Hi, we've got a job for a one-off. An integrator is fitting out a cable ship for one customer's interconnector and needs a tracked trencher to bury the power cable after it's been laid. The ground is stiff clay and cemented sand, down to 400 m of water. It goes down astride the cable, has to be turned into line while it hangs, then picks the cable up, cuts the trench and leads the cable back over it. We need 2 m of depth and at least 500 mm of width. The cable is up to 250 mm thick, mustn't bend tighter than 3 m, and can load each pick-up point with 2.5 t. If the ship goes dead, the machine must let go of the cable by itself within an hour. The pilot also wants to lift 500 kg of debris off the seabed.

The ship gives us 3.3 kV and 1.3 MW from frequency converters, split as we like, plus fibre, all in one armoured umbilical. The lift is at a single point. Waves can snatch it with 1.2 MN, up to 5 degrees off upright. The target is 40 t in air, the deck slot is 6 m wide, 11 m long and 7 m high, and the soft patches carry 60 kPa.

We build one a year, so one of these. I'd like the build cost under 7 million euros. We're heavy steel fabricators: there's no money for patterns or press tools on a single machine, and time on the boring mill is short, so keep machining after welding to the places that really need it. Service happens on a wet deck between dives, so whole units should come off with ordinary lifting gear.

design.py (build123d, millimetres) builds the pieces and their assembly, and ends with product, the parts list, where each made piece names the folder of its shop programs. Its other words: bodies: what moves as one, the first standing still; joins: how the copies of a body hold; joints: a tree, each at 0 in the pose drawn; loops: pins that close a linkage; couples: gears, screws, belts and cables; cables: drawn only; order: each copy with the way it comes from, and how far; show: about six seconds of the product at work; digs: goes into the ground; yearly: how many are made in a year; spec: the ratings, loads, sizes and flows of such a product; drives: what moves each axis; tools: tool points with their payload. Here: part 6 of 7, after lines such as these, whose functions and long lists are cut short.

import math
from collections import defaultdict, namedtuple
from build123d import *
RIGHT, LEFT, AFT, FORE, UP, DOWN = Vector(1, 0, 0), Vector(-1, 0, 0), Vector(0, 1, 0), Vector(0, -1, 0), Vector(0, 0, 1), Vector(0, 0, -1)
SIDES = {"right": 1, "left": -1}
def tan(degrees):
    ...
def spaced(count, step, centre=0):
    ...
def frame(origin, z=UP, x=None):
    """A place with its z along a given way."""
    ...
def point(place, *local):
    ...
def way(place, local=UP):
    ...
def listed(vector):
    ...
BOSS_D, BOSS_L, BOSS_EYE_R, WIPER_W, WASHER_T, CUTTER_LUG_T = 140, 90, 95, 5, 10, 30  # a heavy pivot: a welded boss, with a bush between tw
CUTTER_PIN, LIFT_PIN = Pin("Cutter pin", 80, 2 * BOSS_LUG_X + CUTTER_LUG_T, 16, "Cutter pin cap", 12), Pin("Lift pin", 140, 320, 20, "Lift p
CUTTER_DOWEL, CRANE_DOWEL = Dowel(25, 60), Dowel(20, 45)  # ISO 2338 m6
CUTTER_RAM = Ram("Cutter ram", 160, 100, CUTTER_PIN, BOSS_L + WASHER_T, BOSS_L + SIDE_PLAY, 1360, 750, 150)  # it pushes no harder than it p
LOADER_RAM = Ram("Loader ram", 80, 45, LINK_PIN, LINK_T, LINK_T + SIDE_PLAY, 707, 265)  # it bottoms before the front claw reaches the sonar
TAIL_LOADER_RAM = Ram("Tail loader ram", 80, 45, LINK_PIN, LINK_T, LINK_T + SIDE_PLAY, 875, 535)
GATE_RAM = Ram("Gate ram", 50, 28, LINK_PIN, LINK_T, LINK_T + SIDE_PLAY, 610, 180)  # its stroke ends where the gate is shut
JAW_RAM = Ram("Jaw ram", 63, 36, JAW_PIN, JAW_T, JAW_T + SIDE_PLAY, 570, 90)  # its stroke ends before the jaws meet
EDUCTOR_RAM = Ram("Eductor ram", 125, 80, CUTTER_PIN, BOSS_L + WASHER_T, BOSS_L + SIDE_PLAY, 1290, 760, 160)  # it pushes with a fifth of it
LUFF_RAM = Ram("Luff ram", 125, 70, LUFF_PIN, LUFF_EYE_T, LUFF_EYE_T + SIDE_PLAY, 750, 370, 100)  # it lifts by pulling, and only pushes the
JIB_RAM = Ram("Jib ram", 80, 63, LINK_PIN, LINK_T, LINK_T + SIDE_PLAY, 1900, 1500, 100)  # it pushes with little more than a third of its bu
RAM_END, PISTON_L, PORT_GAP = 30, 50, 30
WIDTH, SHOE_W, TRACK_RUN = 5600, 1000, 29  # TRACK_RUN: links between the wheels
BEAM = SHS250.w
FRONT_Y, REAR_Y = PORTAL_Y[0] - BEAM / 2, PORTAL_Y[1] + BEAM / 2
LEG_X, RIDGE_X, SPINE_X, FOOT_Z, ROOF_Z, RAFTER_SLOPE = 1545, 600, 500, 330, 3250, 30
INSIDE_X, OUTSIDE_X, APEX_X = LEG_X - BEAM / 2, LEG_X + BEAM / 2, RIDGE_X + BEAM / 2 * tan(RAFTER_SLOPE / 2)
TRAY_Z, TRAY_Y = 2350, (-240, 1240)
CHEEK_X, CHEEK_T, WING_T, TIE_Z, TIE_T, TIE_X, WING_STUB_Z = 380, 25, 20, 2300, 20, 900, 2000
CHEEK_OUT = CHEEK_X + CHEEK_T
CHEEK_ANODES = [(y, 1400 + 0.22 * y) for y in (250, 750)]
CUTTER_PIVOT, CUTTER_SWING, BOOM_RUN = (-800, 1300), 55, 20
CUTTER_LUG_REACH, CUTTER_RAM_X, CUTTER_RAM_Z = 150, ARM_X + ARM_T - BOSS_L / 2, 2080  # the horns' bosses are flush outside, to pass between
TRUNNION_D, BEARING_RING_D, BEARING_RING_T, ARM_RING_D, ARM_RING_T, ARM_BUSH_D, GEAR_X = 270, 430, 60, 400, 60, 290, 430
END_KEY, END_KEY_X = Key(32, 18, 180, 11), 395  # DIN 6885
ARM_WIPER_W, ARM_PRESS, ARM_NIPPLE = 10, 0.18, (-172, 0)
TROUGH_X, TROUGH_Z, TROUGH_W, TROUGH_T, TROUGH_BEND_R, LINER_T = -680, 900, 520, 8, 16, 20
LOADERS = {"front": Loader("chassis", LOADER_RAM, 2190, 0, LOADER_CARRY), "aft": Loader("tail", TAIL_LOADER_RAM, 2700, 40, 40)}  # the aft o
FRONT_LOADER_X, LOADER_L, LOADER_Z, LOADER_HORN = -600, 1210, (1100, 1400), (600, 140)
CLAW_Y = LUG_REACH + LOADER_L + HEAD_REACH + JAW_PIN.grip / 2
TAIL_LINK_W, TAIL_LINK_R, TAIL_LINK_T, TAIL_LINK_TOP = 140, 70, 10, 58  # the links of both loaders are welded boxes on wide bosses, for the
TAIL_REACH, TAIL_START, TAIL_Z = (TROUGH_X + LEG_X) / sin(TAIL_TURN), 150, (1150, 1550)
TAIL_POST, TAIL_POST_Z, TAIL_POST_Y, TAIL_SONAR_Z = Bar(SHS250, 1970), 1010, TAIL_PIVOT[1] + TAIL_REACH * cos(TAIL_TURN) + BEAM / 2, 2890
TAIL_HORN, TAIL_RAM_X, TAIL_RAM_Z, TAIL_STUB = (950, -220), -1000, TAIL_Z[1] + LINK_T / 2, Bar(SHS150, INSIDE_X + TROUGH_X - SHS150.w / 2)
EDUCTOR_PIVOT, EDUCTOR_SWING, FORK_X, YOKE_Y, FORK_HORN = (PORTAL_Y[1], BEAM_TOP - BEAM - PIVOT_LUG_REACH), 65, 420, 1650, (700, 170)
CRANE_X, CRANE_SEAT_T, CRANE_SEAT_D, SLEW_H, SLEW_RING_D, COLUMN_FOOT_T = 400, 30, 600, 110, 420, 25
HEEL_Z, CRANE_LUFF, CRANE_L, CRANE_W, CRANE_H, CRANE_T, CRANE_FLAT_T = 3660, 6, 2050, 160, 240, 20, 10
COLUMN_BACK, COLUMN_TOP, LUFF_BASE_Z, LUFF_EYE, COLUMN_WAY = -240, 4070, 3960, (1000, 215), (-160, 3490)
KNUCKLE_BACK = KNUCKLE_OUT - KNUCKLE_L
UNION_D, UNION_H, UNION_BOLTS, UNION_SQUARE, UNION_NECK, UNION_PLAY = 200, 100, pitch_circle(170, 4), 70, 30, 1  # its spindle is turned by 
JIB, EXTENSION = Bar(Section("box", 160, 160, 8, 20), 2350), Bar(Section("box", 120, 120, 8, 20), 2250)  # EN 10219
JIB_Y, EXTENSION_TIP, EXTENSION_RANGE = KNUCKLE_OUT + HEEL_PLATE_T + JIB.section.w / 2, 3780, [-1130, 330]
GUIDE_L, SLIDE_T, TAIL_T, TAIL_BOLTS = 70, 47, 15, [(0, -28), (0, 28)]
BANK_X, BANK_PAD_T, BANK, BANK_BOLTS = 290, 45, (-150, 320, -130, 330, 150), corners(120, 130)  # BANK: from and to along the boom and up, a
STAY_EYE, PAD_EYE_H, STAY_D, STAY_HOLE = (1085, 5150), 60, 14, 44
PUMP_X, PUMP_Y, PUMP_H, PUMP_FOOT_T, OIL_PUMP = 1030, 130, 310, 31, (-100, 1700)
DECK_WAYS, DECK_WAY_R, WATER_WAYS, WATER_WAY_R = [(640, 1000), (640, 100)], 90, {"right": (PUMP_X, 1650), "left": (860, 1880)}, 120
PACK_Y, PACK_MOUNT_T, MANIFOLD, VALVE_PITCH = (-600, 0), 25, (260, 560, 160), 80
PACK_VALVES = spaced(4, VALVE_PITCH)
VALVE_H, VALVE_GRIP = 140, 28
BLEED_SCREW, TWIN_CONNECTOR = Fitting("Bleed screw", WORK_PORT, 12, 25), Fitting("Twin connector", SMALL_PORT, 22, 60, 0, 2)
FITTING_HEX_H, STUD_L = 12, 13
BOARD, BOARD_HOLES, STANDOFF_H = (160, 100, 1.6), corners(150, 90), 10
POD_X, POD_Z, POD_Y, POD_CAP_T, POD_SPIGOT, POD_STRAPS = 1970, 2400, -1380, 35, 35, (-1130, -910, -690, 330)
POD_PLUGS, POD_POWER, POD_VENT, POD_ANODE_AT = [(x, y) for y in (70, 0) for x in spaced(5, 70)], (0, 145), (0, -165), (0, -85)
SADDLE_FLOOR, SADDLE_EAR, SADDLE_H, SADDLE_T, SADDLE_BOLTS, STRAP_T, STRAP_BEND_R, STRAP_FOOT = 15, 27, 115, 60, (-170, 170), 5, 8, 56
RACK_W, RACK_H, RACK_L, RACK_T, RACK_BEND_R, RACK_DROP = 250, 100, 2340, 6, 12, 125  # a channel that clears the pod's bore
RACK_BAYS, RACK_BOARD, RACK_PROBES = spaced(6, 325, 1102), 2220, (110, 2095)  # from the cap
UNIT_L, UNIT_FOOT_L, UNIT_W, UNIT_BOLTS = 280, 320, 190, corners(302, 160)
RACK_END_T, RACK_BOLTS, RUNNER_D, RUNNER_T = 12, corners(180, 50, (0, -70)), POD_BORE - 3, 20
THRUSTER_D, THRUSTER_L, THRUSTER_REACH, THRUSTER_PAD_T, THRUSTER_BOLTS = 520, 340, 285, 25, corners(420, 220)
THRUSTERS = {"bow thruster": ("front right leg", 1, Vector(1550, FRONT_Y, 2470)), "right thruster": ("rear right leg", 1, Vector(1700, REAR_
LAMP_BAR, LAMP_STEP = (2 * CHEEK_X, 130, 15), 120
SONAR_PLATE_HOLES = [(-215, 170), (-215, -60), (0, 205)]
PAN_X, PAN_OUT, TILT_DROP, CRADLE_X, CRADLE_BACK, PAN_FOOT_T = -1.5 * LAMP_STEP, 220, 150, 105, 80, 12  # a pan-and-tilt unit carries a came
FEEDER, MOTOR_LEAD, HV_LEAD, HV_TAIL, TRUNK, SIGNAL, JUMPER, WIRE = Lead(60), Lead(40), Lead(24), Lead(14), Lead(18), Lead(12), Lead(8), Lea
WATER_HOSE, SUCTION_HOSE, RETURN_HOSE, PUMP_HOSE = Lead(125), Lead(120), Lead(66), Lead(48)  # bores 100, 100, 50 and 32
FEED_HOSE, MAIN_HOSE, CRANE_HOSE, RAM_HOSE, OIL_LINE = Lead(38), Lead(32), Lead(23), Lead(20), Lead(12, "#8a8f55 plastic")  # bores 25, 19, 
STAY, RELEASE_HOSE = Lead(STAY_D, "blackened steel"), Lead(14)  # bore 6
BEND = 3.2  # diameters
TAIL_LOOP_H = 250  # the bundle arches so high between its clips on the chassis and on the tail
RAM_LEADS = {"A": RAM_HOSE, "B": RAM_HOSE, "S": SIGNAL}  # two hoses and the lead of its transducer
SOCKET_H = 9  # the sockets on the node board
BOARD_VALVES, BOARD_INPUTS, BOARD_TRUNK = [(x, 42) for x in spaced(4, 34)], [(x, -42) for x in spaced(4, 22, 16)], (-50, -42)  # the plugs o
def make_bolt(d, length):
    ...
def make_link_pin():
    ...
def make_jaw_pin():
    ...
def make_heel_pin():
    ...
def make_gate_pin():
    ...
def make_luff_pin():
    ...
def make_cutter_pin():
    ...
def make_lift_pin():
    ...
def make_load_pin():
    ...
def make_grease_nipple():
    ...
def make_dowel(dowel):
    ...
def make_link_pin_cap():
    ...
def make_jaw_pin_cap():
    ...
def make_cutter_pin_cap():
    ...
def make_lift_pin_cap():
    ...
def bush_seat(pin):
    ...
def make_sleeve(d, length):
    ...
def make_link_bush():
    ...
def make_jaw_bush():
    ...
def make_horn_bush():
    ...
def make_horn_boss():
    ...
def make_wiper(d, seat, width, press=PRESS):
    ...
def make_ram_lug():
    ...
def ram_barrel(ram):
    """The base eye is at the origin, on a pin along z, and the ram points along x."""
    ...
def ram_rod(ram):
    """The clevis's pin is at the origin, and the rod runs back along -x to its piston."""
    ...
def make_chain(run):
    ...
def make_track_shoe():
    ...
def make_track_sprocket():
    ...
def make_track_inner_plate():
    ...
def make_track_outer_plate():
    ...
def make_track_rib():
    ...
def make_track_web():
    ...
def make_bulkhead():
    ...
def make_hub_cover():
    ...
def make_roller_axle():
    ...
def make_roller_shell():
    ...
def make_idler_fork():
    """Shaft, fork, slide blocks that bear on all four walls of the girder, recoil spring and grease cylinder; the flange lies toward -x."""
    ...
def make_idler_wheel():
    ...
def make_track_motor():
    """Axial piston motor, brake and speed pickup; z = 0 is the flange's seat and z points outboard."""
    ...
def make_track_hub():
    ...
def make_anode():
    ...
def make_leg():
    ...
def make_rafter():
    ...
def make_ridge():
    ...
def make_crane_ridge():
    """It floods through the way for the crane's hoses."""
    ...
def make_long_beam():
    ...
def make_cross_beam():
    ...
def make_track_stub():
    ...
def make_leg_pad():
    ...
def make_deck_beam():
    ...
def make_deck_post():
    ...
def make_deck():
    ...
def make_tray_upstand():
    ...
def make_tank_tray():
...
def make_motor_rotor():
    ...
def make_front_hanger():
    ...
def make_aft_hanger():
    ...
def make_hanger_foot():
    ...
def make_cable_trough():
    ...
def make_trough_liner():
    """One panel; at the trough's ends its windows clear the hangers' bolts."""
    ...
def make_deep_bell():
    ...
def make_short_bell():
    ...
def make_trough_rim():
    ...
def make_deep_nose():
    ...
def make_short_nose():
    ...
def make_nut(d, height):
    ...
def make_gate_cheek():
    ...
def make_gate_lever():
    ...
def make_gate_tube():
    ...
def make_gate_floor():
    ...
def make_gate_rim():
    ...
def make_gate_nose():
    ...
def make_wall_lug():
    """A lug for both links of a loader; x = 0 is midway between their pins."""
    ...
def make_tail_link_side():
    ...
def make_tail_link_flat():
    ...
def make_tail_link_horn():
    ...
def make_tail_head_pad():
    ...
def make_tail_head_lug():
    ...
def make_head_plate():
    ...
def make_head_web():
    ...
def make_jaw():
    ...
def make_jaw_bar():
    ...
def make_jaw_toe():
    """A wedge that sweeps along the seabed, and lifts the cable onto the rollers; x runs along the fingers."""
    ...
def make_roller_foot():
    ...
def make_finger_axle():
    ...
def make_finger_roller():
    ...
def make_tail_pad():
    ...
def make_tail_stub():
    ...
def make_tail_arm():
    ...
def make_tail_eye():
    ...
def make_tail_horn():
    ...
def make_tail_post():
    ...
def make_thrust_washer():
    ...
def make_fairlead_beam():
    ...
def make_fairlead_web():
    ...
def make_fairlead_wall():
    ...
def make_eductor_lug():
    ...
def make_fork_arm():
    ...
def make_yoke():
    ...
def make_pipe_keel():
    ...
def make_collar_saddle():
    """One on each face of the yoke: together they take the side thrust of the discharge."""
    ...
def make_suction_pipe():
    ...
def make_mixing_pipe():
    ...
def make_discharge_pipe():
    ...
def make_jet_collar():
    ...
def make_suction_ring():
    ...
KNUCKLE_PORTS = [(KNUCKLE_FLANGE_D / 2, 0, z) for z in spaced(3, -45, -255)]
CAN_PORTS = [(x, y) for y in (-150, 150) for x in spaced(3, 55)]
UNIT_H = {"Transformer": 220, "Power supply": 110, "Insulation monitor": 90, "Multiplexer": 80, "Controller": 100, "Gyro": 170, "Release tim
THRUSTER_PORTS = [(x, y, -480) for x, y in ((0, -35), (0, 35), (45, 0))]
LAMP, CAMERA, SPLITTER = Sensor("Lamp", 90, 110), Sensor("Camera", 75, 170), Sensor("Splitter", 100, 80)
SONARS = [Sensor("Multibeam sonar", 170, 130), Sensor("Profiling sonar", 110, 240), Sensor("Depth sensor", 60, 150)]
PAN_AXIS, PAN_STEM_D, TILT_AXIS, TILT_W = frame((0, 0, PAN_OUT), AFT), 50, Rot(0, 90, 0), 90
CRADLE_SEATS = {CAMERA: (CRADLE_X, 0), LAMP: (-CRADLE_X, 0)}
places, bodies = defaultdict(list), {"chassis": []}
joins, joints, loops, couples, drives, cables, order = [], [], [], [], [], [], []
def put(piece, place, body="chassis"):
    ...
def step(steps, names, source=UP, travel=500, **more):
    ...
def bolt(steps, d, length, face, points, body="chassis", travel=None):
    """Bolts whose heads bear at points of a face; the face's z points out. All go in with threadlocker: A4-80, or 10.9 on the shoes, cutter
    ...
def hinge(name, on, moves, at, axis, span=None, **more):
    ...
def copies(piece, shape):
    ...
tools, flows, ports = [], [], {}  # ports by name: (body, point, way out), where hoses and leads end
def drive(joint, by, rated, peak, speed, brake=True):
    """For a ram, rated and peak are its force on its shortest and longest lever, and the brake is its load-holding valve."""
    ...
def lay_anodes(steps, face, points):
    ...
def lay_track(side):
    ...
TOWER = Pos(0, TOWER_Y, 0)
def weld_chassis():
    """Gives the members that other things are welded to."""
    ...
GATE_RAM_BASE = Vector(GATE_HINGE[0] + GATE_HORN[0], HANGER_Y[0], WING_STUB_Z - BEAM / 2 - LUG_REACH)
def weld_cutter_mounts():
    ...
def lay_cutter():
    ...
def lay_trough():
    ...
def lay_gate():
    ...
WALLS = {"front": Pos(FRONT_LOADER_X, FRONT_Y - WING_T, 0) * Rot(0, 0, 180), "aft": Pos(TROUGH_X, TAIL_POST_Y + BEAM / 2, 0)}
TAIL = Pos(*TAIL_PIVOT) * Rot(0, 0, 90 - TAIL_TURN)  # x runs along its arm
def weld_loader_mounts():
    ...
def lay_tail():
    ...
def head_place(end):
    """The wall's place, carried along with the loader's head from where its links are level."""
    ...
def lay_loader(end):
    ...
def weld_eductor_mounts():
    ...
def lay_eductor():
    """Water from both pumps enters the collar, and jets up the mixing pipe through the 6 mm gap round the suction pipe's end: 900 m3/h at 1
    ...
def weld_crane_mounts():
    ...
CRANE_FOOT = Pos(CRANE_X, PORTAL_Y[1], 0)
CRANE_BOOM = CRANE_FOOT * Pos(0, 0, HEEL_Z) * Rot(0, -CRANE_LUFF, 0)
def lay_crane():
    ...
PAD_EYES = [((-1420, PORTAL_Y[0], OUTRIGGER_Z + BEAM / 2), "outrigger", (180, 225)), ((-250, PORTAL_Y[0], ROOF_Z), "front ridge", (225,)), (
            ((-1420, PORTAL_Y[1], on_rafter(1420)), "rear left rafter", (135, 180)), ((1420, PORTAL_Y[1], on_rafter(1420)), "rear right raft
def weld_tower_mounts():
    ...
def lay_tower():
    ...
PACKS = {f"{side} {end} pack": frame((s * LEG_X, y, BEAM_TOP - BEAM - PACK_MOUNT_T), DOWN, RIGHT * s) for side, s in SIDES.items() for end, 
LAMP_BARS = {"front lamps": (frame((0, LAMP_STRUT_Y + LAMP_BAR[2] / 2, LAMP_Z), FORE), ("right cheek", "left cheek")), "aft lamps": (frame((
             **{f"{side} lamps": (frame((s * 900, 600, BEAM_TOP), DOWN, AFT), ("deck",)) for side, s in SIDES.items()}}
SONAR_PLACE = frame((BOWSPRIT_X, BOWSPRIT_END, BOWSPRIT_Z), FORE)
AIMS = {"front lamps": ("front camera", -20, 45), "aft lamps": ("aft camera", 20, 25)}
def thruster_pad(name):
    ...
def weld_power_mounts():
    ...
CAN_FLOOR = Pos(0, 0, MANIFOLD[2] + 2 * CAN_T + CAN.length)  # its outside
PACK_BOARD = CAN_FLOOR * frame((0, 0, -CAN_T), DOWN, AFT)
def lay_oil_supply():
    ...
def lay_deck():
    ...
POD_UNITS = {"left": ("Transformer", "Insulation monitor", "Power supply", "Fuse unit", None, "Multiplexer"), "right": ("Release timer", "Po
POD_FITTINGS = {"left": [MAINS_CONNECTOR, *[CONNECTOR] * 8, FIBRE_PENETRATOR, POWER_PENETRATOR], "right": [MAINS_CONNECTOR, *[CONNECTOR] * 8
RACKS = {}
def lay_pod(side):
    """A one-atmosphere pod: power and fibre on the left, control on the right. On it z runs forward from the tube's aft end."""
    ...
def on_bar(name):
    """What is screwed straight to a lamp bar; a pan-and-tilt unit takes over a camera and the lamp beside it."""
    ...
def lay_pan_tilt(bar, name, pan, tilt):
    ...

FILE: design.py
def lay_outfit():
    for name, (_, s, _) in THRUSTERS.items():
        pad = thruster_pad(name) * Pos(0, 0, THRUSTER_PAD_T)
        place = frame(point(pad, 0, 0, THRUSTER_REACH), RIGHT * s, way(pad).cross(RIGHT * s))
        pair = step(order, [put("Thruster duct", place), put("Propeller", place, name)], way(pad), 300)
        bolt(order, 16, 40, pad * Pos(0, 0, 18), THRUSTER_BOLTS, travel=600)
        hinge(name, "chassis", name, place.position, way(place))
        drive(name, pair, 320, 400, 8400, False)
        ports.update({f"{name} {mark}": ("chassis", point(place, *at), -way(place)) for mark, at in zip(("A", "B", "drain"), THRUSTER_PORTS)})
    for name, (place, _) in LAMP_BARS.items():
        step(order, [put(sensor.name, place * Pos(x, 0, LAMP_BAR[2])) for sensor, x in on_bar(name)], way(place), 100)
        if name in AIMS:
            lay_pan_tilt(place, *AIMS[name])
    step(order, [put(sensor.name, SONAR_PLACE * Pos(*at, LAMP_BAR[2])) for sensor, at in zip(SONARS, SONAR_PLATE_HOLES)], FORE, 100)
    ports.update({sensor.name.lower(): ("chassis", point(SONAR_PLACE, x - sensor.d / 2 + 6, y, LAMP_BAR[2] + 40), LEFT) for sensor, (x, y) in zip(SONARS, SONAR_PLATE_HOLES)})
    for side, s in SIDES.items():
        face = frame((s * CHEEK_OUT, 0, 0), RIGHT * s, AFT)
        lay_anodes(order, face, [(y, z * s) for y, z in CHEEK_ANODES])


chassis = weld_chassis()
for weld_mounts in (weld_cutter_mounts, weld_loader_mounts, weld_eductor_mounts, weld_crane_mounts, weld_tower_mounts, weld_power_mounts):
    weld_mounts()
lay_outfit()
lay_oil_supply()
lay_eductor()
lay_cutter()
lay_trough()
lay_gate()
lay_deck()
for side in SIDES:
    lay_track(side)
    lay_pod(side)
lay_tail()
for end in LOADERS:
    lay_loader(end)
lay_crane()
lay_tower()


# ================================================================ cables and hoses
tails = {}  # by port: what hangs between its clip on the chassis and the moving part


def stretch(lead, body, *points):
    """The points of a cable that is clipped to one body, with its corners rounded."""
    points = [Vector(p) for p in points]
    ways, legs = zip(*[((b - a).normalized(), (b - a).length) for a, b in zip(points, points[1:])])
    through = [(body, points[0], ways[0])]
    for k, corner in enumerate(points[1:-1]):
        back = min(BEND * lead.d * tan(ways[k].get_angle(ways[k + 1]) / 2), legs[k] / (2 if k else 1) - 1, legs[k + 1] / (2 if k + 2 < len(legs) else 1) - 1)
        through += [(body, corner - ways[k] * back, ways[k]), (body, corner + ways[k + 1] * back, ways[k + 1])]
    return [*through, (body, points[-1], ways[-1])]


def lay(lead, *through):
    cables.append({"d": lead.d, "finish": lead.finish, "through": [[body, listed(at), listed(heading)] for body, at, heading in through]})


def into(port):
    body, at, out = ports[port]
    return body, at, -out


def hang(port, clip, heading, *between):
    """Gives a port on a moving part a clip on the chassis, from which its hose hangs in a loop."""
    tails[port], ports[port] = [*between, into(port)], ("chassis", Vector(clip), -heading)


def run(lead, start, end, moves):
    """Along the frame from port to port. Each move names its axes, each with a value, or without one for that of the end."""
    points, goal = [ports[start][1]], ports[end][1]
    for move in moves.split():
        at = dict(zip("xyz", points[-1]))
        at.update({to[0]: float(to[1:] or getattr(goal, to[0].upper())) for to in move.split(",")})
        points.append(Vector(*at.values()))
    lay(lead, *stretch(lead, "chassis", *points[:-1], goal), *tails.get(end, []))


def lay_stays():
    """Wire ropes with a spliced eye at each end."""
    def eye(centre, axis, goal):
        out = (goal - centre - axis * (goal - centre).dot(axis)).normalized()
        return [("chassis", centre + out * 150, -out), ("chassis", centre + out * 45 + axis * 42, -out), ("chassis", centre + out * 12, -axis), ("chassis", centre + out * 45 - axis * 42, out), ("chassis", centre + out * 150, out)]

    for (_, _, ribs), pad in zip(PAD_EYES, places["Pad eye"]):
        for turn in ribs:
            low, high = point(pad, 0, PAD_EYE_H, WING_T / 2), point(TOWER * Rot(0, 0, turn), STAY_EYE[0], 0, STAY_EYE[1])
            foot, head = eye(low, AFT, high), eye(high, way(Rot(0, 0, turn), AFT), low + way(Rot(0, 0, turn), RIGHT) * 2500)
            along = (head[0][1] - foot[0][1]).normalized()
            lay(STAY, *foot[:-1], ("chassis", foot[0][1], along), ("chassis", head[0][1], along), *head[1:])


def over_head(end, hand, k):
    """Where a jaw ram's hose comes down to the loader's head."""
    across = way(WALLS[end], RIGHT).X * (1 if hand == "inner" else -1)
    return [(f"{end} loader head", point(head_place(end), across * (100 + 28 * k), CLAW_Y, LOADER_Z[1] + (270 if hand == "inner" else 200)), DOWN),
            (f"{end} loader head", point(head_place(end), across * (305 + 30 * k), CLAW_Y, LOADER_Z[1] - 140), DOWN)]


def hang_loops():
    front = WALLS["front"]
    for k, mark in enumerate(RAM_LEADS):
        for side, s in SIDES.items():
            port = f"{side} cutter ram {mark}"
            hang(port, (s * (CUTTER_RAM_X + 65 - 40 * k), 480, TRAY_Z - 60), AFT, (ports[port][0], ports[port][1] + Vector(0, -70 - 10 * k, 115 - 24 * k), AFT))
        hang(f"eductor ram {mark}", (-FORK_X - 220, REAR_Y + 160, 2960 - PORT_GAP * k), AFT, ("eductor ram barrel", ports[f"eductor ram {mark}"][1] + Vector(-110, 115, 30), RIGHT))
        hang(f"gate ram {mark}", (GATE_RAM_BASE.X + 210, FRONT_Y + BEAM, ports[f"gate ram {mark}"][1].Z), FORE)
        hang(f"tail ram {mark}", (TAIL_RAM_X + PORT_GAP * (k - 1), REAR_Y + 20, TAIL_RAM_Z + 230), AFT, ("tail ram barrel", ports[f"tail ram {mark}"][1] + Vector(-90, 0, 90), DOWN))
        hang(f"front loader ram {mark}", point(front, -240, 150, 2440 + 40 * k), way(front, RIGHT))
        for hand, s in (("inner", -1), ("outer", 1)):
            hang(f"front {hand} jaw ram {mark}", point(front, s * (100 + 28 * k), 290, 1750), FORE, *over_head("front", hand, k))


def hang_tail_loops():
    """A bundle loops past the tail's hinge, and runs along its arm and up its post."""
    def along_arm(port, lead, column, row, up_post, *between):
        aside, z = PORT_GAP * (column - 1), TAIL_Z[1] + 40 + PORT_GAP * row
        x = TROUGH_X - BEAM / 2 - 50 + aside
        points = [point(TAIL, 1100, -aside, z + 110), point(TAIL, 1250, -aside, z + 110), point(TAIL, 1550, -aside, z), (x, TAIL_POST_Y - 500, z), *[(x, y, up or z) for y, up in up_post]]
        clip = Vector(-INSIDE_X + 90 + aside, REAR_Y + 20, z + 170)
        crown = ("tail", (clip + points[0]) / 2 + UP * TAIL_LOOP_H, (points[0] - clip).normalized())
        hang(port, clip, AFT, crown, *stretch(lead, "tail", *points), *between)

    for k, (mark, lead) in enumerate(RAM_LEADS.items()):
        for row, hand in enumerate(("outer", "inner")):
            column = 2 - k if hand == "outer" else k
            beside = ("aft loader head", point(head_place("aft"), PORT_GAP * column - TAIL_LINK_W - 20, CLAW_Y - 220, LOADER_Z[1] + 320 + 80 * row), AFT)
            along_arm(f"aft {hand} jaw ram {mark}", lead, column, row, [(TAIL_POST_Y + 400, None)], beside, *over_head("aft", hand, k))
        port, y = f"aft loader ram {mark}", TAIL_POST_Y + 60
        at, out = ports[port][1:]
        along_arm(port, lead, k, 2, [(y, None), (y, at.Z - 60), (at.Y - 40, at.Z - 60)], (ports[port][0], at + out * 110 + LEFT * 90, RIGHT))
    for k, port in enumerate(("tail sonar", "aft load pin")):
        at = ports[port][1]
        along_arm(port, SIGNAL, k, 3, [(TAIL_POST_Y, None), (TAIL_POST_Y, at.Z), (at.Y - 80, at.Z)])


def lay_water_hoses():
    """Each drops through the deck and bends on the eductor's own axis, so that it needs no more length as that swings down."""
    for side, across in (("right", []), ("left", [(-PUMP_X, 1150), (300, 1150)])):
        outlet, jet, (x, y) = ports[f"{side} pump outlet"][1], ports[f"{side} jet"][1], WATER_WAYS[side]
        bend, under = BEND * WATER_HOSE.d, EDUCTOR_PIVOT[1]
        heading = Vector(0, jet.Y - EDUCTOR_PIVOT[0], jet.Z - under).normalized()
        lay(WATER_HOSE, *stretch(WATER_HOSE, "chassis", outlet, *[(*p, outlet.Z) for p in (*across, (x, y))], (x, y, under), (x, y + bend + 2, under))[:-1],
            ("eductor", Vector(x + 50, jet.Y, jet.Z) - heading * (x + 50 - jet.X), heading), into(f"{side} jet"))


def lay_crane_hoses():
    """From the slew's union to the bank; from there to the luff ram, to the knuckle, and through the knuckle's union to the jib ram. No hose is twisted."""
    boom, body, (way_x, way_z), seat = CRANE_BOOM, "crane boom", COLUMN_WAY, ROOF_Z + CRANE_SEAT_T
    back, nose, top, y = BANK_X + BANK[0], BANK_X + BANK[1], BANK[3], -CRANE_W / 2 - BANK_PAD_T - BANK[4] / 2
    for mark, lead, a, b in (("P", CRANE_HOSE, 0, 14), ("T", CRANE_HOSE, 14, -10), ("S", SIGNAL, -14, -12)):
        ports[f"crane {mark}"] = ("chassis", point(CRANE_FOOT, a, b, seat), DOWN)
        column = [point(CRANE_FOOT, *p) for p in ((a, b, seat + UNION_H + UNION_NECK), (a, b, way_z + a), (way_x - b, b, way_z + a), (way_x - b, y + 2 * a, way_z + a), (way_x - b, y + 2 * a, HEEL_Z - 70))]
        lay(lead, *stretch(lead, "crane column", *column), (body, point(boom, back, y + 2 * a, 2 * b), way(boom, RIGHT)))
    for k, (mark, lead) in enumerate(RAM_LEADS.items()):
        apart = 24 * (k - 1)
        lay(lead, (body, point(boom, BANK_X + 100 - 2 * apart, y, top), way(boom)), into(f"luff ram {mark}"))
        skin = -CRANE_W / 2 - 40 - apart
        for high, (r, _, out) in ((CRANE_H / 2 + 30, KNUCKLE_PORTS[k]), (CRANE_H / 2, (UNION_D / 2, 0, KNUCKLE_BACK - UNION_H / 2 - apart))):
            points = [(nose, y - apart, high), (nose + 200, y - apart, high), (nose + 420, skin, high), (CRANE_L - 750, skin, high), (CRANE_L - 300, out, 0), (CRANE_L - r, out, 0)]
            lay(lead, *stretch(lead, body, *[point(boom, *p) for p in points]))
        port, aft = ports[f"jib ram {mark}"][1], JIB_Y + JIB.section.w / 2 + 40 + apart
        over, spindle = port + AFT * (100 + apart), KNUCKLE_BACK + UNION_NECK
        lay(lead, *stretch(lead, "crane jib", *[point(boom, CRANE_L + x, across, 0) for x, across in ((apart, spindle), (apart, aft), (apart / 2 - 200, aft))], over + way(boom, RIGHT) * (290 + 2 * apart), over, port)[:-1], into(f"jib ram {mark}"))


def lay_jumpers():
    """From each splitter to the lamps, cameras and pan-and-tilt unit on its bar, and from that unit's slip rings to what it carries."""
    for name, (bar, _) in LAMP_BARS.items():
        hub, z = dict(on_bar(name))[SPLITTER], LAMP_BAR[2] + 25
        ports[name] = ("chassis", point(bar, hub, 0, LAMP_BAR[2] + SPLITTER.length - 4), way(bar))
        for x, r in [(x, sensor.d / 2 - 6) for sensor, x in on_bar(name) if sensor is not SPLITTER] + [(PAN_X, PAN_STEM_D / 2)] * (name in AIMS):
            y = -85 - 10 * abs(x - hub) / LAMP_STEP
            lay(JUMPER, *stretch(JUMPER, "chassis", *[point(bar, *p) for p in ((hub, 6 - SPLITTER.d / 2, z), (hub, y, z), (x, y, z), (x, -r, z))]))
    for (name, *_), cradle in zip(AIMS.values(), places["Tilt cradle"]):
        for sensor, (x, _) in CRADLE_SEATS.items():
            socket, plug = -CRADLE_BACK - LAMP_BAR[2] / 2, 50 - CRADLE_BACK
            lay(JUMPER, *stretch(JUMPER, f"{name} tilt", *[point(cradle, x, *p) for p in ((-30, socket), (-70, socket), (-70, plug), (6 - sensor.d / 2, plug))]))


def wire(lead, place, *points):
    lay(lead, *stretch(lead, "chassis", *[point(place, *p) for p in points]))


def wire_pack(name):
    """Inside the can: the board drives four valves and reads four sensors."""
    place, valves, floor = PACKS[name], MANIFOLD[2] + VALVE_H, CAN_FLOOR.position.Z - STUD_L
    sockets = [tuple(point(PACK_BOARD, *at, STANDOFF_H + BOARD[2] + SOCKET_H)) for at in (*BOARD_VALVES, *BOARD_INPUTS, BOARD_TRUNK)]
    for at, (x, y, z) in zip(PACK_VALVES, sockets):
        wire(WIRE, place, (x, y, z), (x, y, z - 50), (0, at, valves + 40), (0, at, valves))
    for k, (port, (x, y, z)) in enumerate(zip(CAN_PORTS, sockets[len(BOARD_VALVES):])):
        wire(WIRE, place, (x, y, z), (x, y, z - 30 - 7 * k), (*port, z - 30 - 7 * k), (*port, floor))


def wire_pod(side):
    """Inside the pod: every 24 V branch leaves through the fuse unit; the probes, load pins and level sensor end on the board, and the units are linked along the rack."""
    rack, cap, axis = RACKS[side], STUD_L - POD_CAP_T - POD_SPIGOT - RACK_END_T, RACK_DROP - RACK_T
    bays = [(at, UNIT_H[unit]) for at, unit in zip(RACK_BAYS, POD_UNITS[side]) if unit]
    bay = {unit: (at, UNIT_H[unit]) for at, unit in zip(RACK_BAYS[::-1], POD_UNITS[side][::-1]) if unit}
    mains = bay.get("Transformer") or bay["Power supply"]
    *inputs, trunk = [(RACK_BOARD + x, y, STANDOFF_H + BOARD[2] + SOCKET_H) for x, y in (*BOARD_INPUTS, BOARD_TRUNK)]
    for k, (x, y) in enumerate(POD_PLUGS):
        lane, (at, top) = (math.copysign(135, -x), 140 + 7 * k), bay["Fuse unit"] if k else mains
        end = inputs[k - 5] if k in LOAD_PIN_PLUGS[side] else (at + 25 * k - 110, lane[0] / 3, top)
        drop = [(*end[:2], lane[1]), end] if end[2] < lane[1] else [(end[0], math.copysign(UNIT_W / 2, -x), lane[1])]
        wire(WIRE, rack, (cap, -x, y + axis), (30, -x, y + axis), (140, *lane), (end[0], *lane), *drop)
        if POD_FITTINGS[side][k] is TWIN_CONNECTOR:
            low, end = y + axis - WIRE.d - 1, inputs[-1]
            wire(WIRE, rack, (cap, -x, low), (end[0], -x, low), (*end[:2], low), end)
    (at, top), over = bays[0], POD_POWER[1] + axis  # the 3.3 kV lead keeps its screen as far as the transformer's terminal box; on the right the release coils hang on their timer
    wire(HV_TAIL if side == "left" else WIRE, rack, (cap, 0, over), (at - 100, 0, over), (at - 100, 0, top))
    for at, (x, y, z) in zip(RACK_PROBES, inputs):
        wire(WIRE, rack, (at, 0, STUD_L - RACK_T), (at, 0, 70), (at, -107, 70), (x, -107, 70), (x, y, 70), (x, y, z))
    for (a, _), (b, _) in zip(bays, bays[1:]):
        for y in spaced(2, 60):
            wire(JUMPER, rack, (a + UNIT_L / 2, y, 50), (b - UNIT_L / 2, y, 50))
    wire(WIRE, rack, trunk, (*trunk[:2], 55), (RACK_BAYS[-1] + UNIT_L / 2, trunk[1], 55))


LOAD_PIN_PLUGS = {"left": (7, 8), "right": ()}
lay_stays()
hang_loops()
hang_tail_loops()
lay_water_hoses()
lay_crane_hoses()
lay_jumpers()
for name in PACKS:
    wire_pack(name)
for side in SIDES:
    wire_pod(side)
lay(SUCTION_HOSE, ports["tank outlet"], into("oil pump suction"))

# 3.3 kV and fibre
run(FEEDER, "umbilical power", "box 1", "y z2960 x z")
run(MOTOR_LEAD, "box 2", "left cutter motor plug", "z3000 y-1320 x y z")
run(MOTOR_LEAD, "box 3", "right cutter motor plug", "z2960 x-400 y-1360 x z2690 y-1080 z3000 y z")
run(MOTOR_LEAD, "box 4", "right pump motor plug", "z2840 x-800 y-520 z2280 y1520 x320 z x y")
run(MOTOR_LEAD, "box 5", "left pump motor plug", "z2920 y-480 z y1480 x y")
run(MOTOR_LEAD, "box 6", "oil pump motor plug", "z2840 x-840 y-40 z2280 y1000 x-1480 y z x")
run(HV_LEAD, "box 7", "left pod 11", "z2800 x-1560 y1040 z x-1760 y1520 x y")
run(TRUNK, "umbilical fibre", "left pod 10", "y-1280 z3000 x-1680 z2200 y1480 x z y")
# 230 V, 24 V and data
run(TRUNK, "left pod 1", "right pod 1", "y1480 x-1680 z2320 x1480 y1640 z x y")
run(SIGNAL, "left pod 2", "right pod 2", "y1440 z2560 x-1800 z2360 x y1560 z y")
run(TRUNK, "left pod 3", "front lamps", "y1500 x-1660 z2220 y-1260 z2340 x z2220 y-1540 z1820 y-1760 z y")
run(TRUNK, "left pod 4", "aft lamps", "y1520 x-1680 z2240 x-1040 y2280 x y2480 z y")
run(TRUNK, "left pod 5", "right lamps", "y1560 x-1680 z2240 y1320 x-440 y1200 z1960 x y z")
run(TRUNK, "left pod 6", "left lamps", "y1440 z1920 x-1400 y z2040 x z")
run(SIGNAL, "left pod 7", "multibeam sonar", "y1420 z2220 x-1680 y-1240 z2320 x-1100 z y-1440 x-1260 y-1800 x-1100 y-3020 x-1280 y x")
run(SIGNAL, "left pod 8", "front load pin", "y1480 z2280 x-1520 y960 x-1200 y-1120 x-360 z y x")
run(SIGNAL, "left pod 9", "aft load pin", "y1520 x-1720 z x y")
run(TRUNK, "right pod 3", "left front pack plug", "y1620 x1500 z2320 y1460 x-420 y-180 z2180 x-1400 z1260 x y z")
run(TRUNK, "right pod 4", "left aft pack plug", "y1600 x1520 z2320 y1440 x-360 y1120 z2180 x-1400 y0 z1260 x y z")
run(TRUNK, "right pod 5", "right front pack plug", "y1480 z1920 x1680 y320 z1720 y z1200 x z")
run(TRUNK, "right pod 6", "right aft pack plug", "y1520 x1840 z1920 x1400 y0 z1240 x y z")
run(SIGNAL, "right pod 7", "crane S", "y1440 z2240 x720 y1800 z2360 x y z")
run(SIGNAL, "right pod 8", "profiling sonar", "y1420 z2320 x-295 y-420 x-1080 z1700 y-3020 z x-1260 y x")
run(SIGNAL, "right pod 9", "depth sensor", "y1460 z2220 x1660 y-1220 z2320 x1500 y-1300 x-340 z1780 y-1700 x-780 y x-1000 z x")
run(SIGNAL, "right pod 10", "tail sonar", "y1440 x760 y1880 z2160 y2000 x z y")
run(SIGNAL, "right pod 10'", "tank level", "y1420 x1700 z2320 y1300 x z y")
# Oil: pump, pressure filters, accumulators, valve packs, crane, return filter, reservoir
run(PUMP_HOSE, "oil pump 1", "filter 1 0", "z2880 x-160 y1400 z2320 y-280 x400 z2960 y x z")
run(PUMP_HOSE, "oil pump 2", "filter 2 0", "z2960 y2000 z2280 y240 x y-560 z2920 y z")
run(FEED_HOSE, "filter 1 5", "right front pack P", "z2800 x1160 z x y")
run(FEED_HOSE, "filter 1 1", "right aft pack P", "z2800 x1040 y-640 z x1280 y480 x y")
run(RAM_HOSE, "filter 1 3", "tank 1", "z2760 x1160 z2920 x y-280 z y")
run(FEED_HOSE, "filter 2 3", "left front pack P", "z2840 y-1360 x760 z2360 x-960 z x y")
run(FEED_HOSE, "filter 2 2", "left aft pack P", "z2840 x760 y-540 z2400 y-220 x-580 y80 z2160 x-1300 y480 z x y")
run(RAM_HOSE, "filter 2 4", "tank 2", "z2880 x320 y-240 z x y")
run(CRANE_HOSE, "filter 2 1", "crane P", "z2760 x1280 z2240 y-280 x640 y x z")
run(FEED_HOSE, "filter 3 5", "right front pack T", "z2840 y-1360 z2280 x1160 z x y")
run(FEED_HOSE, "filter 3 1", "right aft pack T", "z2880 y-1000 x1080 y-760 z y520 x y")
run(FEED_HOSE, "filter 3 4", "left front pack T", "z2780 x1100 z2360 y-1320 x-960 z1900 x-1220 z1620 x z y")
run(FEED_HOSE, "filter 3 3", "left aft pack T", "z2780 y-480 x640 y-220 z2440 x-620 y40 z2160 x-1340 y520 z x y")
run(CRANE_HOSE, "filter 3 2", "crane T", "z2840 x1080 z2240 y-440 x y z")
run(RETURN_HOSE, "filter 3 0", "tank 0", "z2960 x700,y-490 x,z y")
# The cable release
run(RELEASE_HOSE, "release 2 1", "front inner jaw valve B'", "z2640 x-640 y-320 z2240 x-1100 y-420 z y x")
run(RELEASE_HOSE, "release 2 2", "front outer jaw valve B'", "z2640 y x-460 z2140 x-1180 z x")
run(RELEASE_HOSE, "release 2 3", "aft inner jaw valve B'", "z2660 x-440 y-260 z2160 y x-1180 z x")
run(RELEASE_HOSE, "release 2 4", "aft outer jaw valve B'", "z2640 y160 x-600 z2180 x-1180 z1700 y z x")
run(RELEASE_HOSE, "release 1 drain", "tank drain 0", "z2920 y x z")
run(RELEASE_HOSE, "release 2 drain", "tank drain 8", "z2980 y x z")
run(SIGNAL, "right pod 11", "release 1 plug", "y1460 x1760 y z2700 x z")
run(SIGNAL, "right pod 11'", "release 2 plug", "y1440 x1860 z2380 x z2640 y z")
run(RELEASE_HOSE, "release 1 1", "gate valve B'", "z2640 x720 y-560 z1700 x1060 y x1240 z x")
# Case drains
run(RAM_HOSE, "tank drain 1", "bow thruster drain", "z2960 x360 y-1320 x920 z y x")
run(RAM_HOSE, "tank drain 2", "right track drain", "z2960 x440 y-300 z1840 x1060 y-1680 x z y")
run(RAM_HOSE, "tank drain 3", "left track drain", "z2960 x-440 y-440 z2160 x-1280 y-1680 x z y")
run(RAM_HOSE, "tank drain 4", "left thruster drain", "z3000 x-360 y1960 z2520 x-1120 z y x")
run(RAM_HOSE, "tank drain 5", "right thruster drain", "z3000 x360 y1880 z2360 y2320 z x1120 y x")
run(RAM_HOSE, "tank drain 6", "slew drain", "z3000 x320 y z2861 x800 z x")
run(RAM_HOSE, "tank drain 7", "oil pump drain", "z2960 x y1320 z y")
# The right front pack
run(MAIN_HOSE, "right track valve A", "right track A", "x1120 y-1330 z1680 x1600,z1160 z400 x1390 y-2200 x,y-2400,z y")
run(MAIN_HOSE, "right track valve B", "right track B", "x1200 y-1270 z1560 x1600,z1120 z450 x1390 y-2200 x,y-2400,z y")
run(SIGNAL, "right front pack 4", "right track S", "z1280 x1360 y-1600 z560 y-2320 x z y")
run(MAIN_HOSE, "bow thruster valve A", "bow thruster A", "x1200 z2160 y-1640 x960 z y x")
run(MAIN_HOSE, "bow thruster valve B", "bow thruster B", "x1240 z1560 y-760 z1800 y-1360 x920 z y x")
run(RAM_HOSE, "cutter rams valve A", "right cutter ram A", "x1280 z2160 y-440 x1080 z x y")
run(RAM_HOSE, "cutter rams valve B", "right cutter ram B", "x1280 z1640 y-480 x1120 z x y")
run(SIGNAL, "right front pack 1", "right cutter ram S", "z1280 x1400 z1760 y-240 z2040 x440 z2200 x z y")
run(RAM_HOSE, "cutter rams valve A'", "left cutter ram A", "x1200 y-520 z2160 x1040 z x320 y-320 x y")
run(RAM_HOSE, "cutter rams valve B'", "left cutter ram B", "x1280 z1520 x560 z2440 y-440 x360 y-280 x z y")
run(RAM_HOSE, "gate valve A", "gate ram A", "x1160 y-1280 z2320 x z y")
run(RAM_HOSE, "gate valve B", "gate ram B", "x1280 z1580 y-920 x440 y-1220 z2220 x z y")
run(SIGNAL, "right front pack 3", "gate ram S", "z1280 y-360 z1720 x440 y-1200 z2240 x z y")
run(SIGNAL, "right front pack 2", "right gear pickup", "z1200 y z x")
# The right aft pack
run(RAM_HOSE, "slew valve A", "slew A", "x1240 z2120 x680 z3000 y x840 z x")
run(RAM_HOSE, "slew valve B", "slew B", "x1200 z2080 x600 z2240 y2000 z2960 y x800 z x")
run(SIGNAL, "right aft pack 1", "slew S", "z1280 y240 z1740 x1380 z1920 y1520 z2180 x780 y z x")
run(RAM_HOSE, "tail valve A", "tail ram A", "x1240 z2160 y1200 z1920 y1520 z2160 x y2000 z y")
run(RAM_HOSE, "tail valve B", "tail ram B", "x440 y1520 z1960 x y2000 z y")
run(SIGNAL, "right aft pack 2", "tail ram S", "z1280 y240 x1360 z1920 y2040 x z y")
run(RAM_HOSE, "eductor valve A", "eductor ram A", "x1240 y100 z2120 x700 z2980 y2020 x-780 z2840 y2320 z x y")
run(RAM_HOSE, "eductor valve B", "eductor ram B", "x340 y1220 z2245 y2060 x z y")
run(SIGNAL, "right aft pack 3", "eductor ram S", "z1280 x1340 z2080 x620 z2240 y2020 z x-560 y2320 x y")
run(MAIN_HOSE, "right thruster valve A", "right thruster A", "x1120 z2160 y1160 z1920 y1640 z y x")
run(MAIN_HOSE, "right thruster valve B", "right thruster B", "x1000 z2040 y960 x680 z y2040 x1080 y x")
run(SIGNAL, "right aft pack 4", "left cutter ram S", "z1280 y-280 z1720 x440 z2200 x320 z x y")
# The left front pack
run(MAIN_HOSE, "left track valve A", "left track A", "x-1120 y-1330 z1680 x-1600,z1160 z850 x-1390 y-1720 z400 y-2200 x,y-2400,z y")
run(MAIN_HOSE, "left track valve B", "left track B", "x-1200 y-1270 z1560 x-1600,z1120 z900 x-1390 y-1770 z450 y-2200 x,y-2400,z y")
run(SIGNAL, "left front pack 3", "left track S", "z1280 y-1360 x-1360 y-1640 z560 y-2320 x z y")

run(RAM_HOSE, "front loader valve A", "front loader ram A", "x-1080 y-1200 z2280 x-280 y z x")
run(RAM_HOSE, "front loader valve B", "front loader ram B", "x-1160 y-1160 z2280 x-240 y z x")
run(SIGNAL, "left front pack 1", "front loader ram S", "z1280 y-840 x-1400 z2160 y-1640 z2360 x-320 z y x")
run(RAM_HOSE, "front inner jaw valve A", "front inner jaw ram A", "x-1080 z1720 y-1720 z1880 x z y")
run(RAM_HOSE, "front inner jaw valve B", "front inner jaw ram B", "x-1200 z1520 y-1700 x z y")
run(SIGNAL, "left front pack 2", "front inner jaw ram S", "z1280 x-1240 z1480 y-1720 x z y")
run(RAM_HOSE, "front outer jaw valve A", "front outer jaw ram A", "x-1200 z2160 y-1760 x z y")
run(RAM_HOSE, "front outer jaw valve B", "front outer jaw ram B", "x-1220 z1500 y-1740 x z y")
run(SIGNAL, "left front pack 4", "front outer jaw ram S", "z1280 x-1200 z1500 y-1720 x z y")
# The left aft pack
run(RAM_HOSE, "aft loader valve A", "aft loader ram A", "x-1160 z2120 y1200 x z y")
run(RAM_HOSE, "aft loader valve B", "aft loader ram B", "x-1160 y80 z2080 y1200 x z y")
run(SIGNAL, "left aft pack 4", "aft loader ram S", "z1280 y240 x-1400 z x y")
run(RAM_HOSE, "aft inner jaw valve A", "aft inner jaw ram A", "x-1200 z2080 y1160 x z y")
run(RAM_HOSE, "aft inner jaw valve B", "aft inner jaw ram B", "x-1200 z1640 x y160 z y")
run(SIGNAL, "left aft pack 2", "aft inner jaw ram S", "z1240 y160 x-1400 z x y")
run(RAM_HOSE, "aft outer jaw valve A", "aft outer jaw ram A", "x-1120 z1600 x z y")
run(RAM_HOSE, "aft outer jaw valve B", "aft outer jaw ram B", "x-1200 z1640 y200 z1480 x z y")
run(SIGNAL, "left aft pack 3", "aft outer jaw ram S", "z1280 y-40 x z y")
run(MAIN_HOSE, "left thruster valve A", "left thruster A", "x-1120 z2160 y1160 z1920 y2360 z y x")
run(MAIN_HOSE, "left thruster valve B", "left thruster B", "x-1080 z2160 y1160 z1920 y2360 z y x")
run(SIGNAL, "left aft pack 1", "left gear pickup", "z1200 x-1360 z y x")
# Compensating oil
run(OIL_LINE, "compensator 1 1", "left pump motor oil", "z2760 x1200 z2440 y1400 z2320 x-280 z x y")
run(OIL_LINE, "compensator 1 2", "right pump motor oil", "z2760 y1360 z x y")
run(OIL_LINE, "compensator 2 1", "oil pump motor oil", "z2760 y2000 z2960 x-1320 z y x")
run(OIL_LINE, "compensator 3 1", "right front pack oil", "z2760 y460 z2240 y-340 x1700 z1740 x z1260 y z")
run(OIL_LINE, "compensator 3 2", "right aft pack oil", "z2760 y440 z2240 y-240 x1720 z1680 x z1280 y z")
run(OIL_LINE, "compensator 4 1", "left aft pack oil", "z2760 y440 z2240 y x-1720 z1280 x z")
run(OIL_LINE, "compensator 4 2", "left front pack oil", "z2760 y440 z2240 y x-1720 z1280 x z")
run(OIL_LINE, "compensator 5 1", "left cutter motor oil", "z2920 y-1360 x y z")
run(OIL_LINE, "compensator 5 2", "right cutter motor oil", "z2880 y-1080 x440 z2960 y x z")
run(OIL_LINE, "compensator 6 1", "left gearbox oil", "z2880 x320 y-1360 x-960 y-1000 z1720 x-1040 z y x")
run(OIL_LINE, "compensator 6 2", "right gearbox oil", "z2880 y-1400 z2720 y-1040 x880 z1720 x1040 z y x")
run(OIL_LINE, "compensator 7 1", "left track oil", "z2960 y-1360 x z2800 y-1670 z y")
run(OIL_LINE, "compensator 7 2", "right track oil", "z2880 x-160 z2400 y-1320 x1400 z2240 y-1670 x z y")
run(OIL_LINE, "compensator 8 1", "box oil", "z2880 y-1400 z2680 y x z")


if __name__ == "__main__":
    assembly = Compound(children=[
        *copies("Bolt M6x16", make_bolt(6, 16)),  # Bolt M6x16
        *copies("Bolt M8x25", make_bolt(8, 25)),  # Bolt M8x25
        *copies("Bolt M8x30", make_bolt(8, 30)),  # Bolt M8x30
        *copies("Bolt M8x35", make_bolt(8, 35)),  # Bolt M8x35
        *copies("Bolt M10x25", make_bolt(10, 25)),  # Bolt M10x25
        *copies("Bolt M10x55", make_bolt(10, 55)),  # Bolt M10x55
        *copies("Bolt M10x120", make_bolt(10, 120)),  # Bolt M10x120
        *copies("Bolt M12x16", make_bolt(12, 16)),  # Bolt M12x16
        *copies("Bolt M12x20", make_bolt(12, 20)),  # Bolt M12x20
        *copies("Bolt M12x25", make_bolt(12, 25)),  # Bolt M12x25
        *copies("Bolt M12x30", make_bolt(12, 30)),  # Bolt M12x30
        *copies("Bolt M12x45", make_bolt(12, 45)),  # Bolt M12x45
        *copies("Bolt M12x55", make_bolt(12, 55)),  # Bolt M12x55
        *copies("Bolt M12x65", make_bolt(12, 65)),  # Bolt M12x65
        *copies("Bolt M12x180", make_bolt(12, 180)),  # Bolt M12x180
        *copies("Bolt M16x30", make_bolt(16, 30)),  # Bolt M16x30
        *copies("Bolt M16x35", make_bolt(16, 35)),  # Bolt M16x35
        *copies("Bolt M16x40", make_bolt(16, 40)),  # Bolt M16x40
        *copies("Bolt M16x45", make_bolt(16, 45)),  # Bolt M16x45
        *copies("Bolt M16x50", make_bolt(16, 50)),  # Bolt M16x50
        *copies("Bolt M16x60", make_bolt(16, 60)),  # Bolt M16x60
        *copies("Bolt M20x40", make_bolt(20, 40)),  # Bolt M20x40
        *copies("Bolt M20x50", make_bolt(20, 50)),  # Bolt M20x50
        *copies("Bolt M20x55", make_bolt(20, 55)),  # Bolt M20x55
        *copies("Bolt M20x60", make_bolt(20, 60)),  # Bolt M20x60
        *copies("Bolt M20x100", make_bolt(20, 100)),  # Bolt M20x100
        *copies("Bolt M20x200", make_bolt(20, 200)),  # Bolt M20x200
        *copies("Bolt M24x55", make_bolt(24, 55)),  # Bolt M24x55
        *copies("Bolt M24x60", make_bolt(24, 60)),  # Bolt M24x60
        *copies("Bolt M24x75", make_bolt(24, 75)),  # Bolt M24x75
        *copies("Bolt M30x60", make_bolt(30, 60)),  # Bolt M30x60
        *copies("Nut M16", make_nut(16, 14.8)),  # Nut M16
        *copies("Dowel 20x45", make_dowel(CRANE_DOWEL)),  # Dowel 20x45
        *copies("Dowel 25x60", make_dowel(CUTTER_DOWEL)),  # Dowel 25x60
        *copies("Grease nipple", make_grease_nipple()),  # Grease nipple
        *copies("Link pin", make_link_pin()),  # Link pin
        *copies("Jaw pin", make_jaw_pin()),  # Jaw pin
        *copies("Heel pin", make_heel_pin()),  # Heel pin
        *copies("Gate pin", make_gate_pin()),  # Gate pin
        *copies("Luff pin", make_luff_pin()),  # Luff pin
        *copies("Cutter pin", make_cutter_pin()),  # Cutter pin
        *copies("Lift pin", make_lift_pin()),  # Lift pin
        *copies("Load pin", make_load_pin()),  # Load pin
        *copies("Link pin cap", make_link_pin_cap()),  # Link pin cap
        *copies("Jaw pin cap", make_jaw_pin_cap()),  # Jaw pin cap
        *copies("Cutter pin cap", make_cutter_pin_cap()),  # Cutter pin cap
        *copies("Lift pin cap", make_lift_pin_cap()),  # Lift pin cap
        *copies("Saddle sleeve", make_sleeve(12, SADDLE_EAR)),  # Saddle sleeve
        *copies("Slide sleeve", make_sleeve(12, SLIDE_T)),  # Slide sleeve
        *copies("Liner sleeve", make_sleeve(16, LINER_T)),  # Liner sleeve
        *copies("Runner sleeve", make_sleeve(8, RUNNER_T)),  # Runner sleeve
        *copies("Link bush", make_link_bush()),  # Link bush
        *copies("Jaw bush", make_jaw_bush()),  # Jaw bush
        *copies("Horn bush", make_horn_bush()),  # Horn bush
        *copies("Horn boss", make_horn_boss()),  # Horn boss
        *copies("Pin wiper", make_wiper(CUTTER_PIN.d, bush_seat(CUTTER_PIN), WIPER_W)),  # Pin wiper
        *copies("Ram lug", make_ram_lug()),  # Ram lug
        *copies("Cutter ram barrel", ram_barrel(CUTTER_RAM)),  # Cutter ram barrel
        *copies("Cutter ram rod", ram_rod(CUTTER_RAM)),  # Cutter ram rod
        *copies("Loader ram barrel", ram_barrel(LOADER_RAM)),  # Loader ram barrel
        *copies("Loader ram rod", ram_rod(LOADER_RAM)),  # Loader ram rod
        *copies("Tail loader ram barrel", ram_barrel(TAIL_LOADER_RAM)),  # Tail loader ram barrel
        *copies("Tail loader ram rod", ram_rod(TAIL_LOADER_RAM)),  # Tail loader ram rod
        *copies("Gate ram barrel", ram_barrel(GATE_RAM)),  # Gate ram barrel
        *copies("Gate ram rod", ram_rod(GATE_RAM)),  # Gate ram rod
        *copies("Jaw ram barrel", ram_barrel(JAW_RAM)),  # Jaw ram barrel
        *copies("Jaw ram rod", ram_rod(JAW_RAM)),  # Jaw ram rod
        *copies("Eductor ram barrel", ram_barrel(EDUCTOR_RAM)),  # Eductor ram barrel
        *copies("Eductor ram rod", ram_rod(EDUCTOR_RAM)),  # Eductor ram rod
        *copies("Luff ram barrel", ram_barrel(LUFF_RAM)),  # Luff ram barrel
        *copies("Luff ram rod", ram_rod(LUFF_RAM)),  # Luff ram rod
        *copies("Jib ram barrel", ram_barrel(JIB_RAM)),  # Jib ram barrel
        *copies("Jib ram rod", ram_rod(JIB_RAM)),  # Jib ram rod
        *copies("Track chain", make_chain(TRACK_RUN)),  # Track chain
        *copies("Cutter chain", make_chain(BOOM_RUN)),  # Cutter chain
        *copies("Track shoe", make_track_shoe()),  # Track shoe
        *copies("Track sprocket", make_track_sprocket()),  # Track sprocket
        *copies("Track inner plate", make_track_inner_plate()),  # Track inner plate
        *copies("Track outer plate", make_track_outer_plate()),  # Track outer plate
        *copies("Track rib", make_track_rib()),  # Track rib
        *copies("Track web", make_track_web()),  # Track web
        *copies("Bulkhead", make_bulkhead()),  # Bulkhead
        *copies("Hub cover", make_hub_cover()),  # Hub cover
        *copies("Roller axle", make_roller_axle()),  # Roller axle
        *copies("Roller shell", make_roller_shell()),  # Roller shell
        *copies("Idler fork", make_idler_fork()),  # Idler fork
        *copies("Idler wheel", make_idler_wheel()),  # Idler wheel
        *copies("Track motor", make_track_motor()),  # Track motor
        *copies("Track hub", make_track_hub()),  # Track hub
        *copies("Anode", make_anode()),  # Anode
        *copies("Leg", make_leg()),  # Leg
        *copies("Rafter", make_rafter()),  # Rafter
        *copies("Ridge", make_ridge()),  # Ridge
        *copies("Crane ridge", make_crane_ridge()),  # Crane ridge
        *copies("Long beam", make_long_beam()),  # Long beam
        *copies("Cross beam", make_cross_beam()),  # Cross beam
        *copies("Track stub", make_track_stub()),  # Track stub
        *copies("Leg pad", make_leg_pad()),  # Leg pad
        *copies("Deck beam", make_deck_beam()),  # Deck beam
        *copies("Deck post", make_deck_post()),  # Deck post
        *copies("Deck", make_deck()),  # Deck
        *copies("Tray upstand", make_tray_upstand()),  # Tray upstand
        *copies("Tank tray", make_tank_tray()),  # Tank tray
        *copies("Cheek", make_cheek()),  # Cheek
        *copies("Cheek gusset", make_cheek_gusset()),  # Cheek gusset
        *copies("Wing stub", make_wing_stub()),  # Wing stub
        *copies("Wing plate", make_wing_plate()),  # Wing plate
        *copies("Wing rib", make_wing_rib()),  # Wing rib
        *copies("Loader wall", make_loader_wall()),  # Loader wall
        *copies("Tie plate", make_tie_plate()),  # Tie plate
        *copies("King post", make_king_post()),  # King post
        *copies("Entry plate", make_entry_plate()),  # Entry plate
        *copies("Entry rib", make_entry_rib()),  # Entry rib
        *copies("Motor guard", make_motor_guard()),  # Motor guard
        *copies("Guard step", make_guard_step()),  # Guard step
        *copies("Outrigger", make_outrigger()),  # Outrigger
        *copies("Outrigger knee", make_outrigger_knee()),  # Outrigger knee
        *copies("Beam cap", make_beam_cap()),  # Beam cap
        *copies("Bowsprit", make_bowsprit()),  # Bowsprit
        *copies("Bowsprit brace", make_bowsprit_brace()),  # Bowsprit brace
        *copies("Brace doubler", make_brace_doubler()),  # Brace doubler
        *copies("Lower guard", make_lower_guard()),  # Lower guard
        *copies("Upper guard", make_upper_guard()),  # Upper guard
        *copies("Guard stay", make_guard_stay()),  # Guard stay
        *copies("Guard strut", make_guard_strut()),  # Guard strut
        *copies("Guard post", make_guard_post()),  # Guard post
        *copies("Guard bar", make_guard_bar()),  # Guard bar
        *copies("Rail post", make_rail_post()),  # Rail post
        *copies("Rail", make_rail()),  # Rail
        *copies("Cross rail", make_cross_rail()),  # Cross rail
        *copies("Seat web", make_seat_web()),  # Seat web
        *copies("Seat bulkhead", make_seat_bulkhead()),  # Seat bulkhead
        *copies("Seat ramp", make_seat_ramp()),  # Seat ramp
        *copies("Tower seat", make_tower_seat()),  # Tower seat
        *copies("Bearing ring", make_bearing_ring()),  # Bearing ring
        *copies("Cutter ram lug", make_cutter_ram_lug()),  # Cutter ram lug
        *copies("Boom arm", make_boom_arm()),  # Boom arm
        *copies("Arm ring", make_arm_ring()),  # Arm ring
        *copies("Arm bush", make_arm_bush()),  # Arm bush
        *copies("Arm wiper", make_wiper(TRUNNION_D, ARM_BUSH_D, ARM_WIPER_W, ARM_PRESS)),  # Arm wiper
        *copies("Boom diaphragm", make_boom_diaphragm()),  # Boom diaphragm
        *copies("Boom flange", make_boom_flange()),  # Boom flange
        *copies("Boom side", make_boom_side()),  # Boom side
        *copies("Boom guide", make_boom_guide()),  # Boom guide
        *copies("Wear strip", make_wear_strip()),  # Wear strip
        *copies("Chain guide", make_chain_guide()),  # Chain guide
        *copies("Trunnion", make_trunnion()),  # Trunnion
        *copies("Bearing outer ring", make_bearing_outer_ring()),  # Bearing outer ring
        *copies("Bearing inner ring", make_bearing_inner_ring()),  # Bearing inner ring
        *copies("Face seal", make_face_seal()),  # Face seal
        *copies("Seal retainer", make_seal_retainer()),  # Seal retainer
        *copies("Bearing shim", make_bearing_shim()),  # Bearing shim
        *copies("Drive shaft", make_drive_shaft()),  # Drive shaft
        *copies("End key", make_key(END_KEY)),  # End key
        *copies("Locking assembly", make_locking_assembly()),  # Locking assembly
        *copies("Cutter hub", make_cutter_hub()),  # Cutter hub
        *copies("Hub flange", make_hub_flange()),  # Hub flange
        *copies("Cutter sprocket", make_cutter_sprocket()),  # Cutter sprocket
        *copies("Cutter plate", make_cutter_plate()),  # Cutter plate
        *copies("Pick holder", make_pick_holder()),  # Pick holder
        *copies("Gauge holder", make_gauge_holder()),  # Gauge holder
        *copies("Pick", make_pick()),  # Pick
        *copies("Gear housing", make_gear_housing()),  # Gear housing
        *copies("Gear output", make_gear_output()),  # Gear output
        *copies("Gear input", make_gear_input()),  # Gear input
        *copies("Motor stator", make_motor_stator()),  # Motor stator
        *copies("Motor rotor", make_motor_rotor()),  # Motor rotor
        *copies("Front hanger", make_front_hanger()),  # Front hanger
        *copies("Aft hanger", make_aft_hanger()),  # Aft hanger
        *copies("Hanger foot", make_hanger_foot()),  # Hanger foot
        *copies("Cable trough", make_cable_trough()),  # Cable trough
        *copies("Trough liner", make_trough_liner()),  # Trough liner
        *copies("Deep bell", make_deep_bell()),  # Deep bell
        *copies("Short bell", make_short_bell()),  # Short bell
        *copies("Trough rim", make_trough_rim()),  # Trough rim
        *copies("Deep nose", make_deep_nose()),  # Deep nose
        *copies("Short nose", make_short_nose()),  # Short nose
        *copies("Gate cheek", make_gate_cheek()),  # Gate cheek
        *copies("Gate lever", make_gate_lever()),  # Gate lever
        *copies("Gate tube", make_gate_tube()),  # Gate tube
        *copies("Gate floor", make_gate_floor()),  # Gate floor
        *copies("Gate rim", make_gate_rim()),  # Gate rim
        *copies("Gate nose", make_gate_nose()),  # Gate nose
        *copies("Wall lug", make_wall_lug()),  # Wall lug
        *copies("Tail link side", make_tail_link_side()),  # Tail link side
        *copies("Tail link flat", make_tail_link_flat()),  # Tail link flat
        *copies("Tail link horn", make_tail_link_horn()),  # Tail link horn
        *copies("Tail head pad", make_tail_head_pad()),  # Tail head pad
        *copies("Tail head lug", make_tail_head_lug()),  # Tail head lug
        *copies("Head plate", make_head_plate()),  # Head plate
        *copies("Head web", make_head_web()),  # Head web
        *copies("Jaw", make_jaw()),  # Jaw
        *copies("Jaw bar", make_jaw_bar()),  # Jaw bar
        *copies("Jaw toe", make_jaw_toe()),  # Jaw toe
        *copies("Roller foot", make_roller_foot()),  # Roller foot
        *copies("Finger axle", make_finger_axle()),  # Finger axle
        *copies("Finger roller", make_finger_roller()),  # Finger roller
        *copies("Tail pad", make_tail_pad()),  # Tail pad
        *copies("Tail stub", make_tail_stub()),  # Tail stub
        *copies("Tail arm", make_tail_arm()),  # Tail arm
        *copies("Tail eye", make_tail_eye()),  # Tail eye
        *copies("Tail horn", make_tail_horn()),  # Tail horn
        *copies("Tail post", make_tail_post()),  # Tail post
        *copies("Thrust washer", make_thrust_washer()),  # Thrust washer
        *copies("Fairlead beam", make_fairlead_beam()),  # Fairlead beam
        *copies("Fairlead web", make_fairlead_web()),  # Fairlead web
        *copies("Fairlead wall", make_fairlead_wall()),  # Fairlead wall
        *copies("Eductor lug", make_eductor_lug()),  # Eductor lug
        *copies("Fork arm", make_fork_arm()),  # Fork arm
        *copies("Yoke", make_yoke()),  # Yoke
        *copies("Pipe keel", make_pipe_keel()),  # Pipe keel
        *copies("Collar saddle", make_collar_saddle()),  # Collar saddle
        *copies("Suction pipe", make_suction_pipe()),  # Suction pipe
        *copies("Mixing pipe", make_mixing_pipe()),  # Mixing pipe
        *copies("Discharge pipe", make_discharge_pipe()),  # Discharge pipe
        *copies("Jet collar", make_jet_collar()),  # Jet collar
        *copies("Suction ring", make_suction_ring()),  # Suction ring
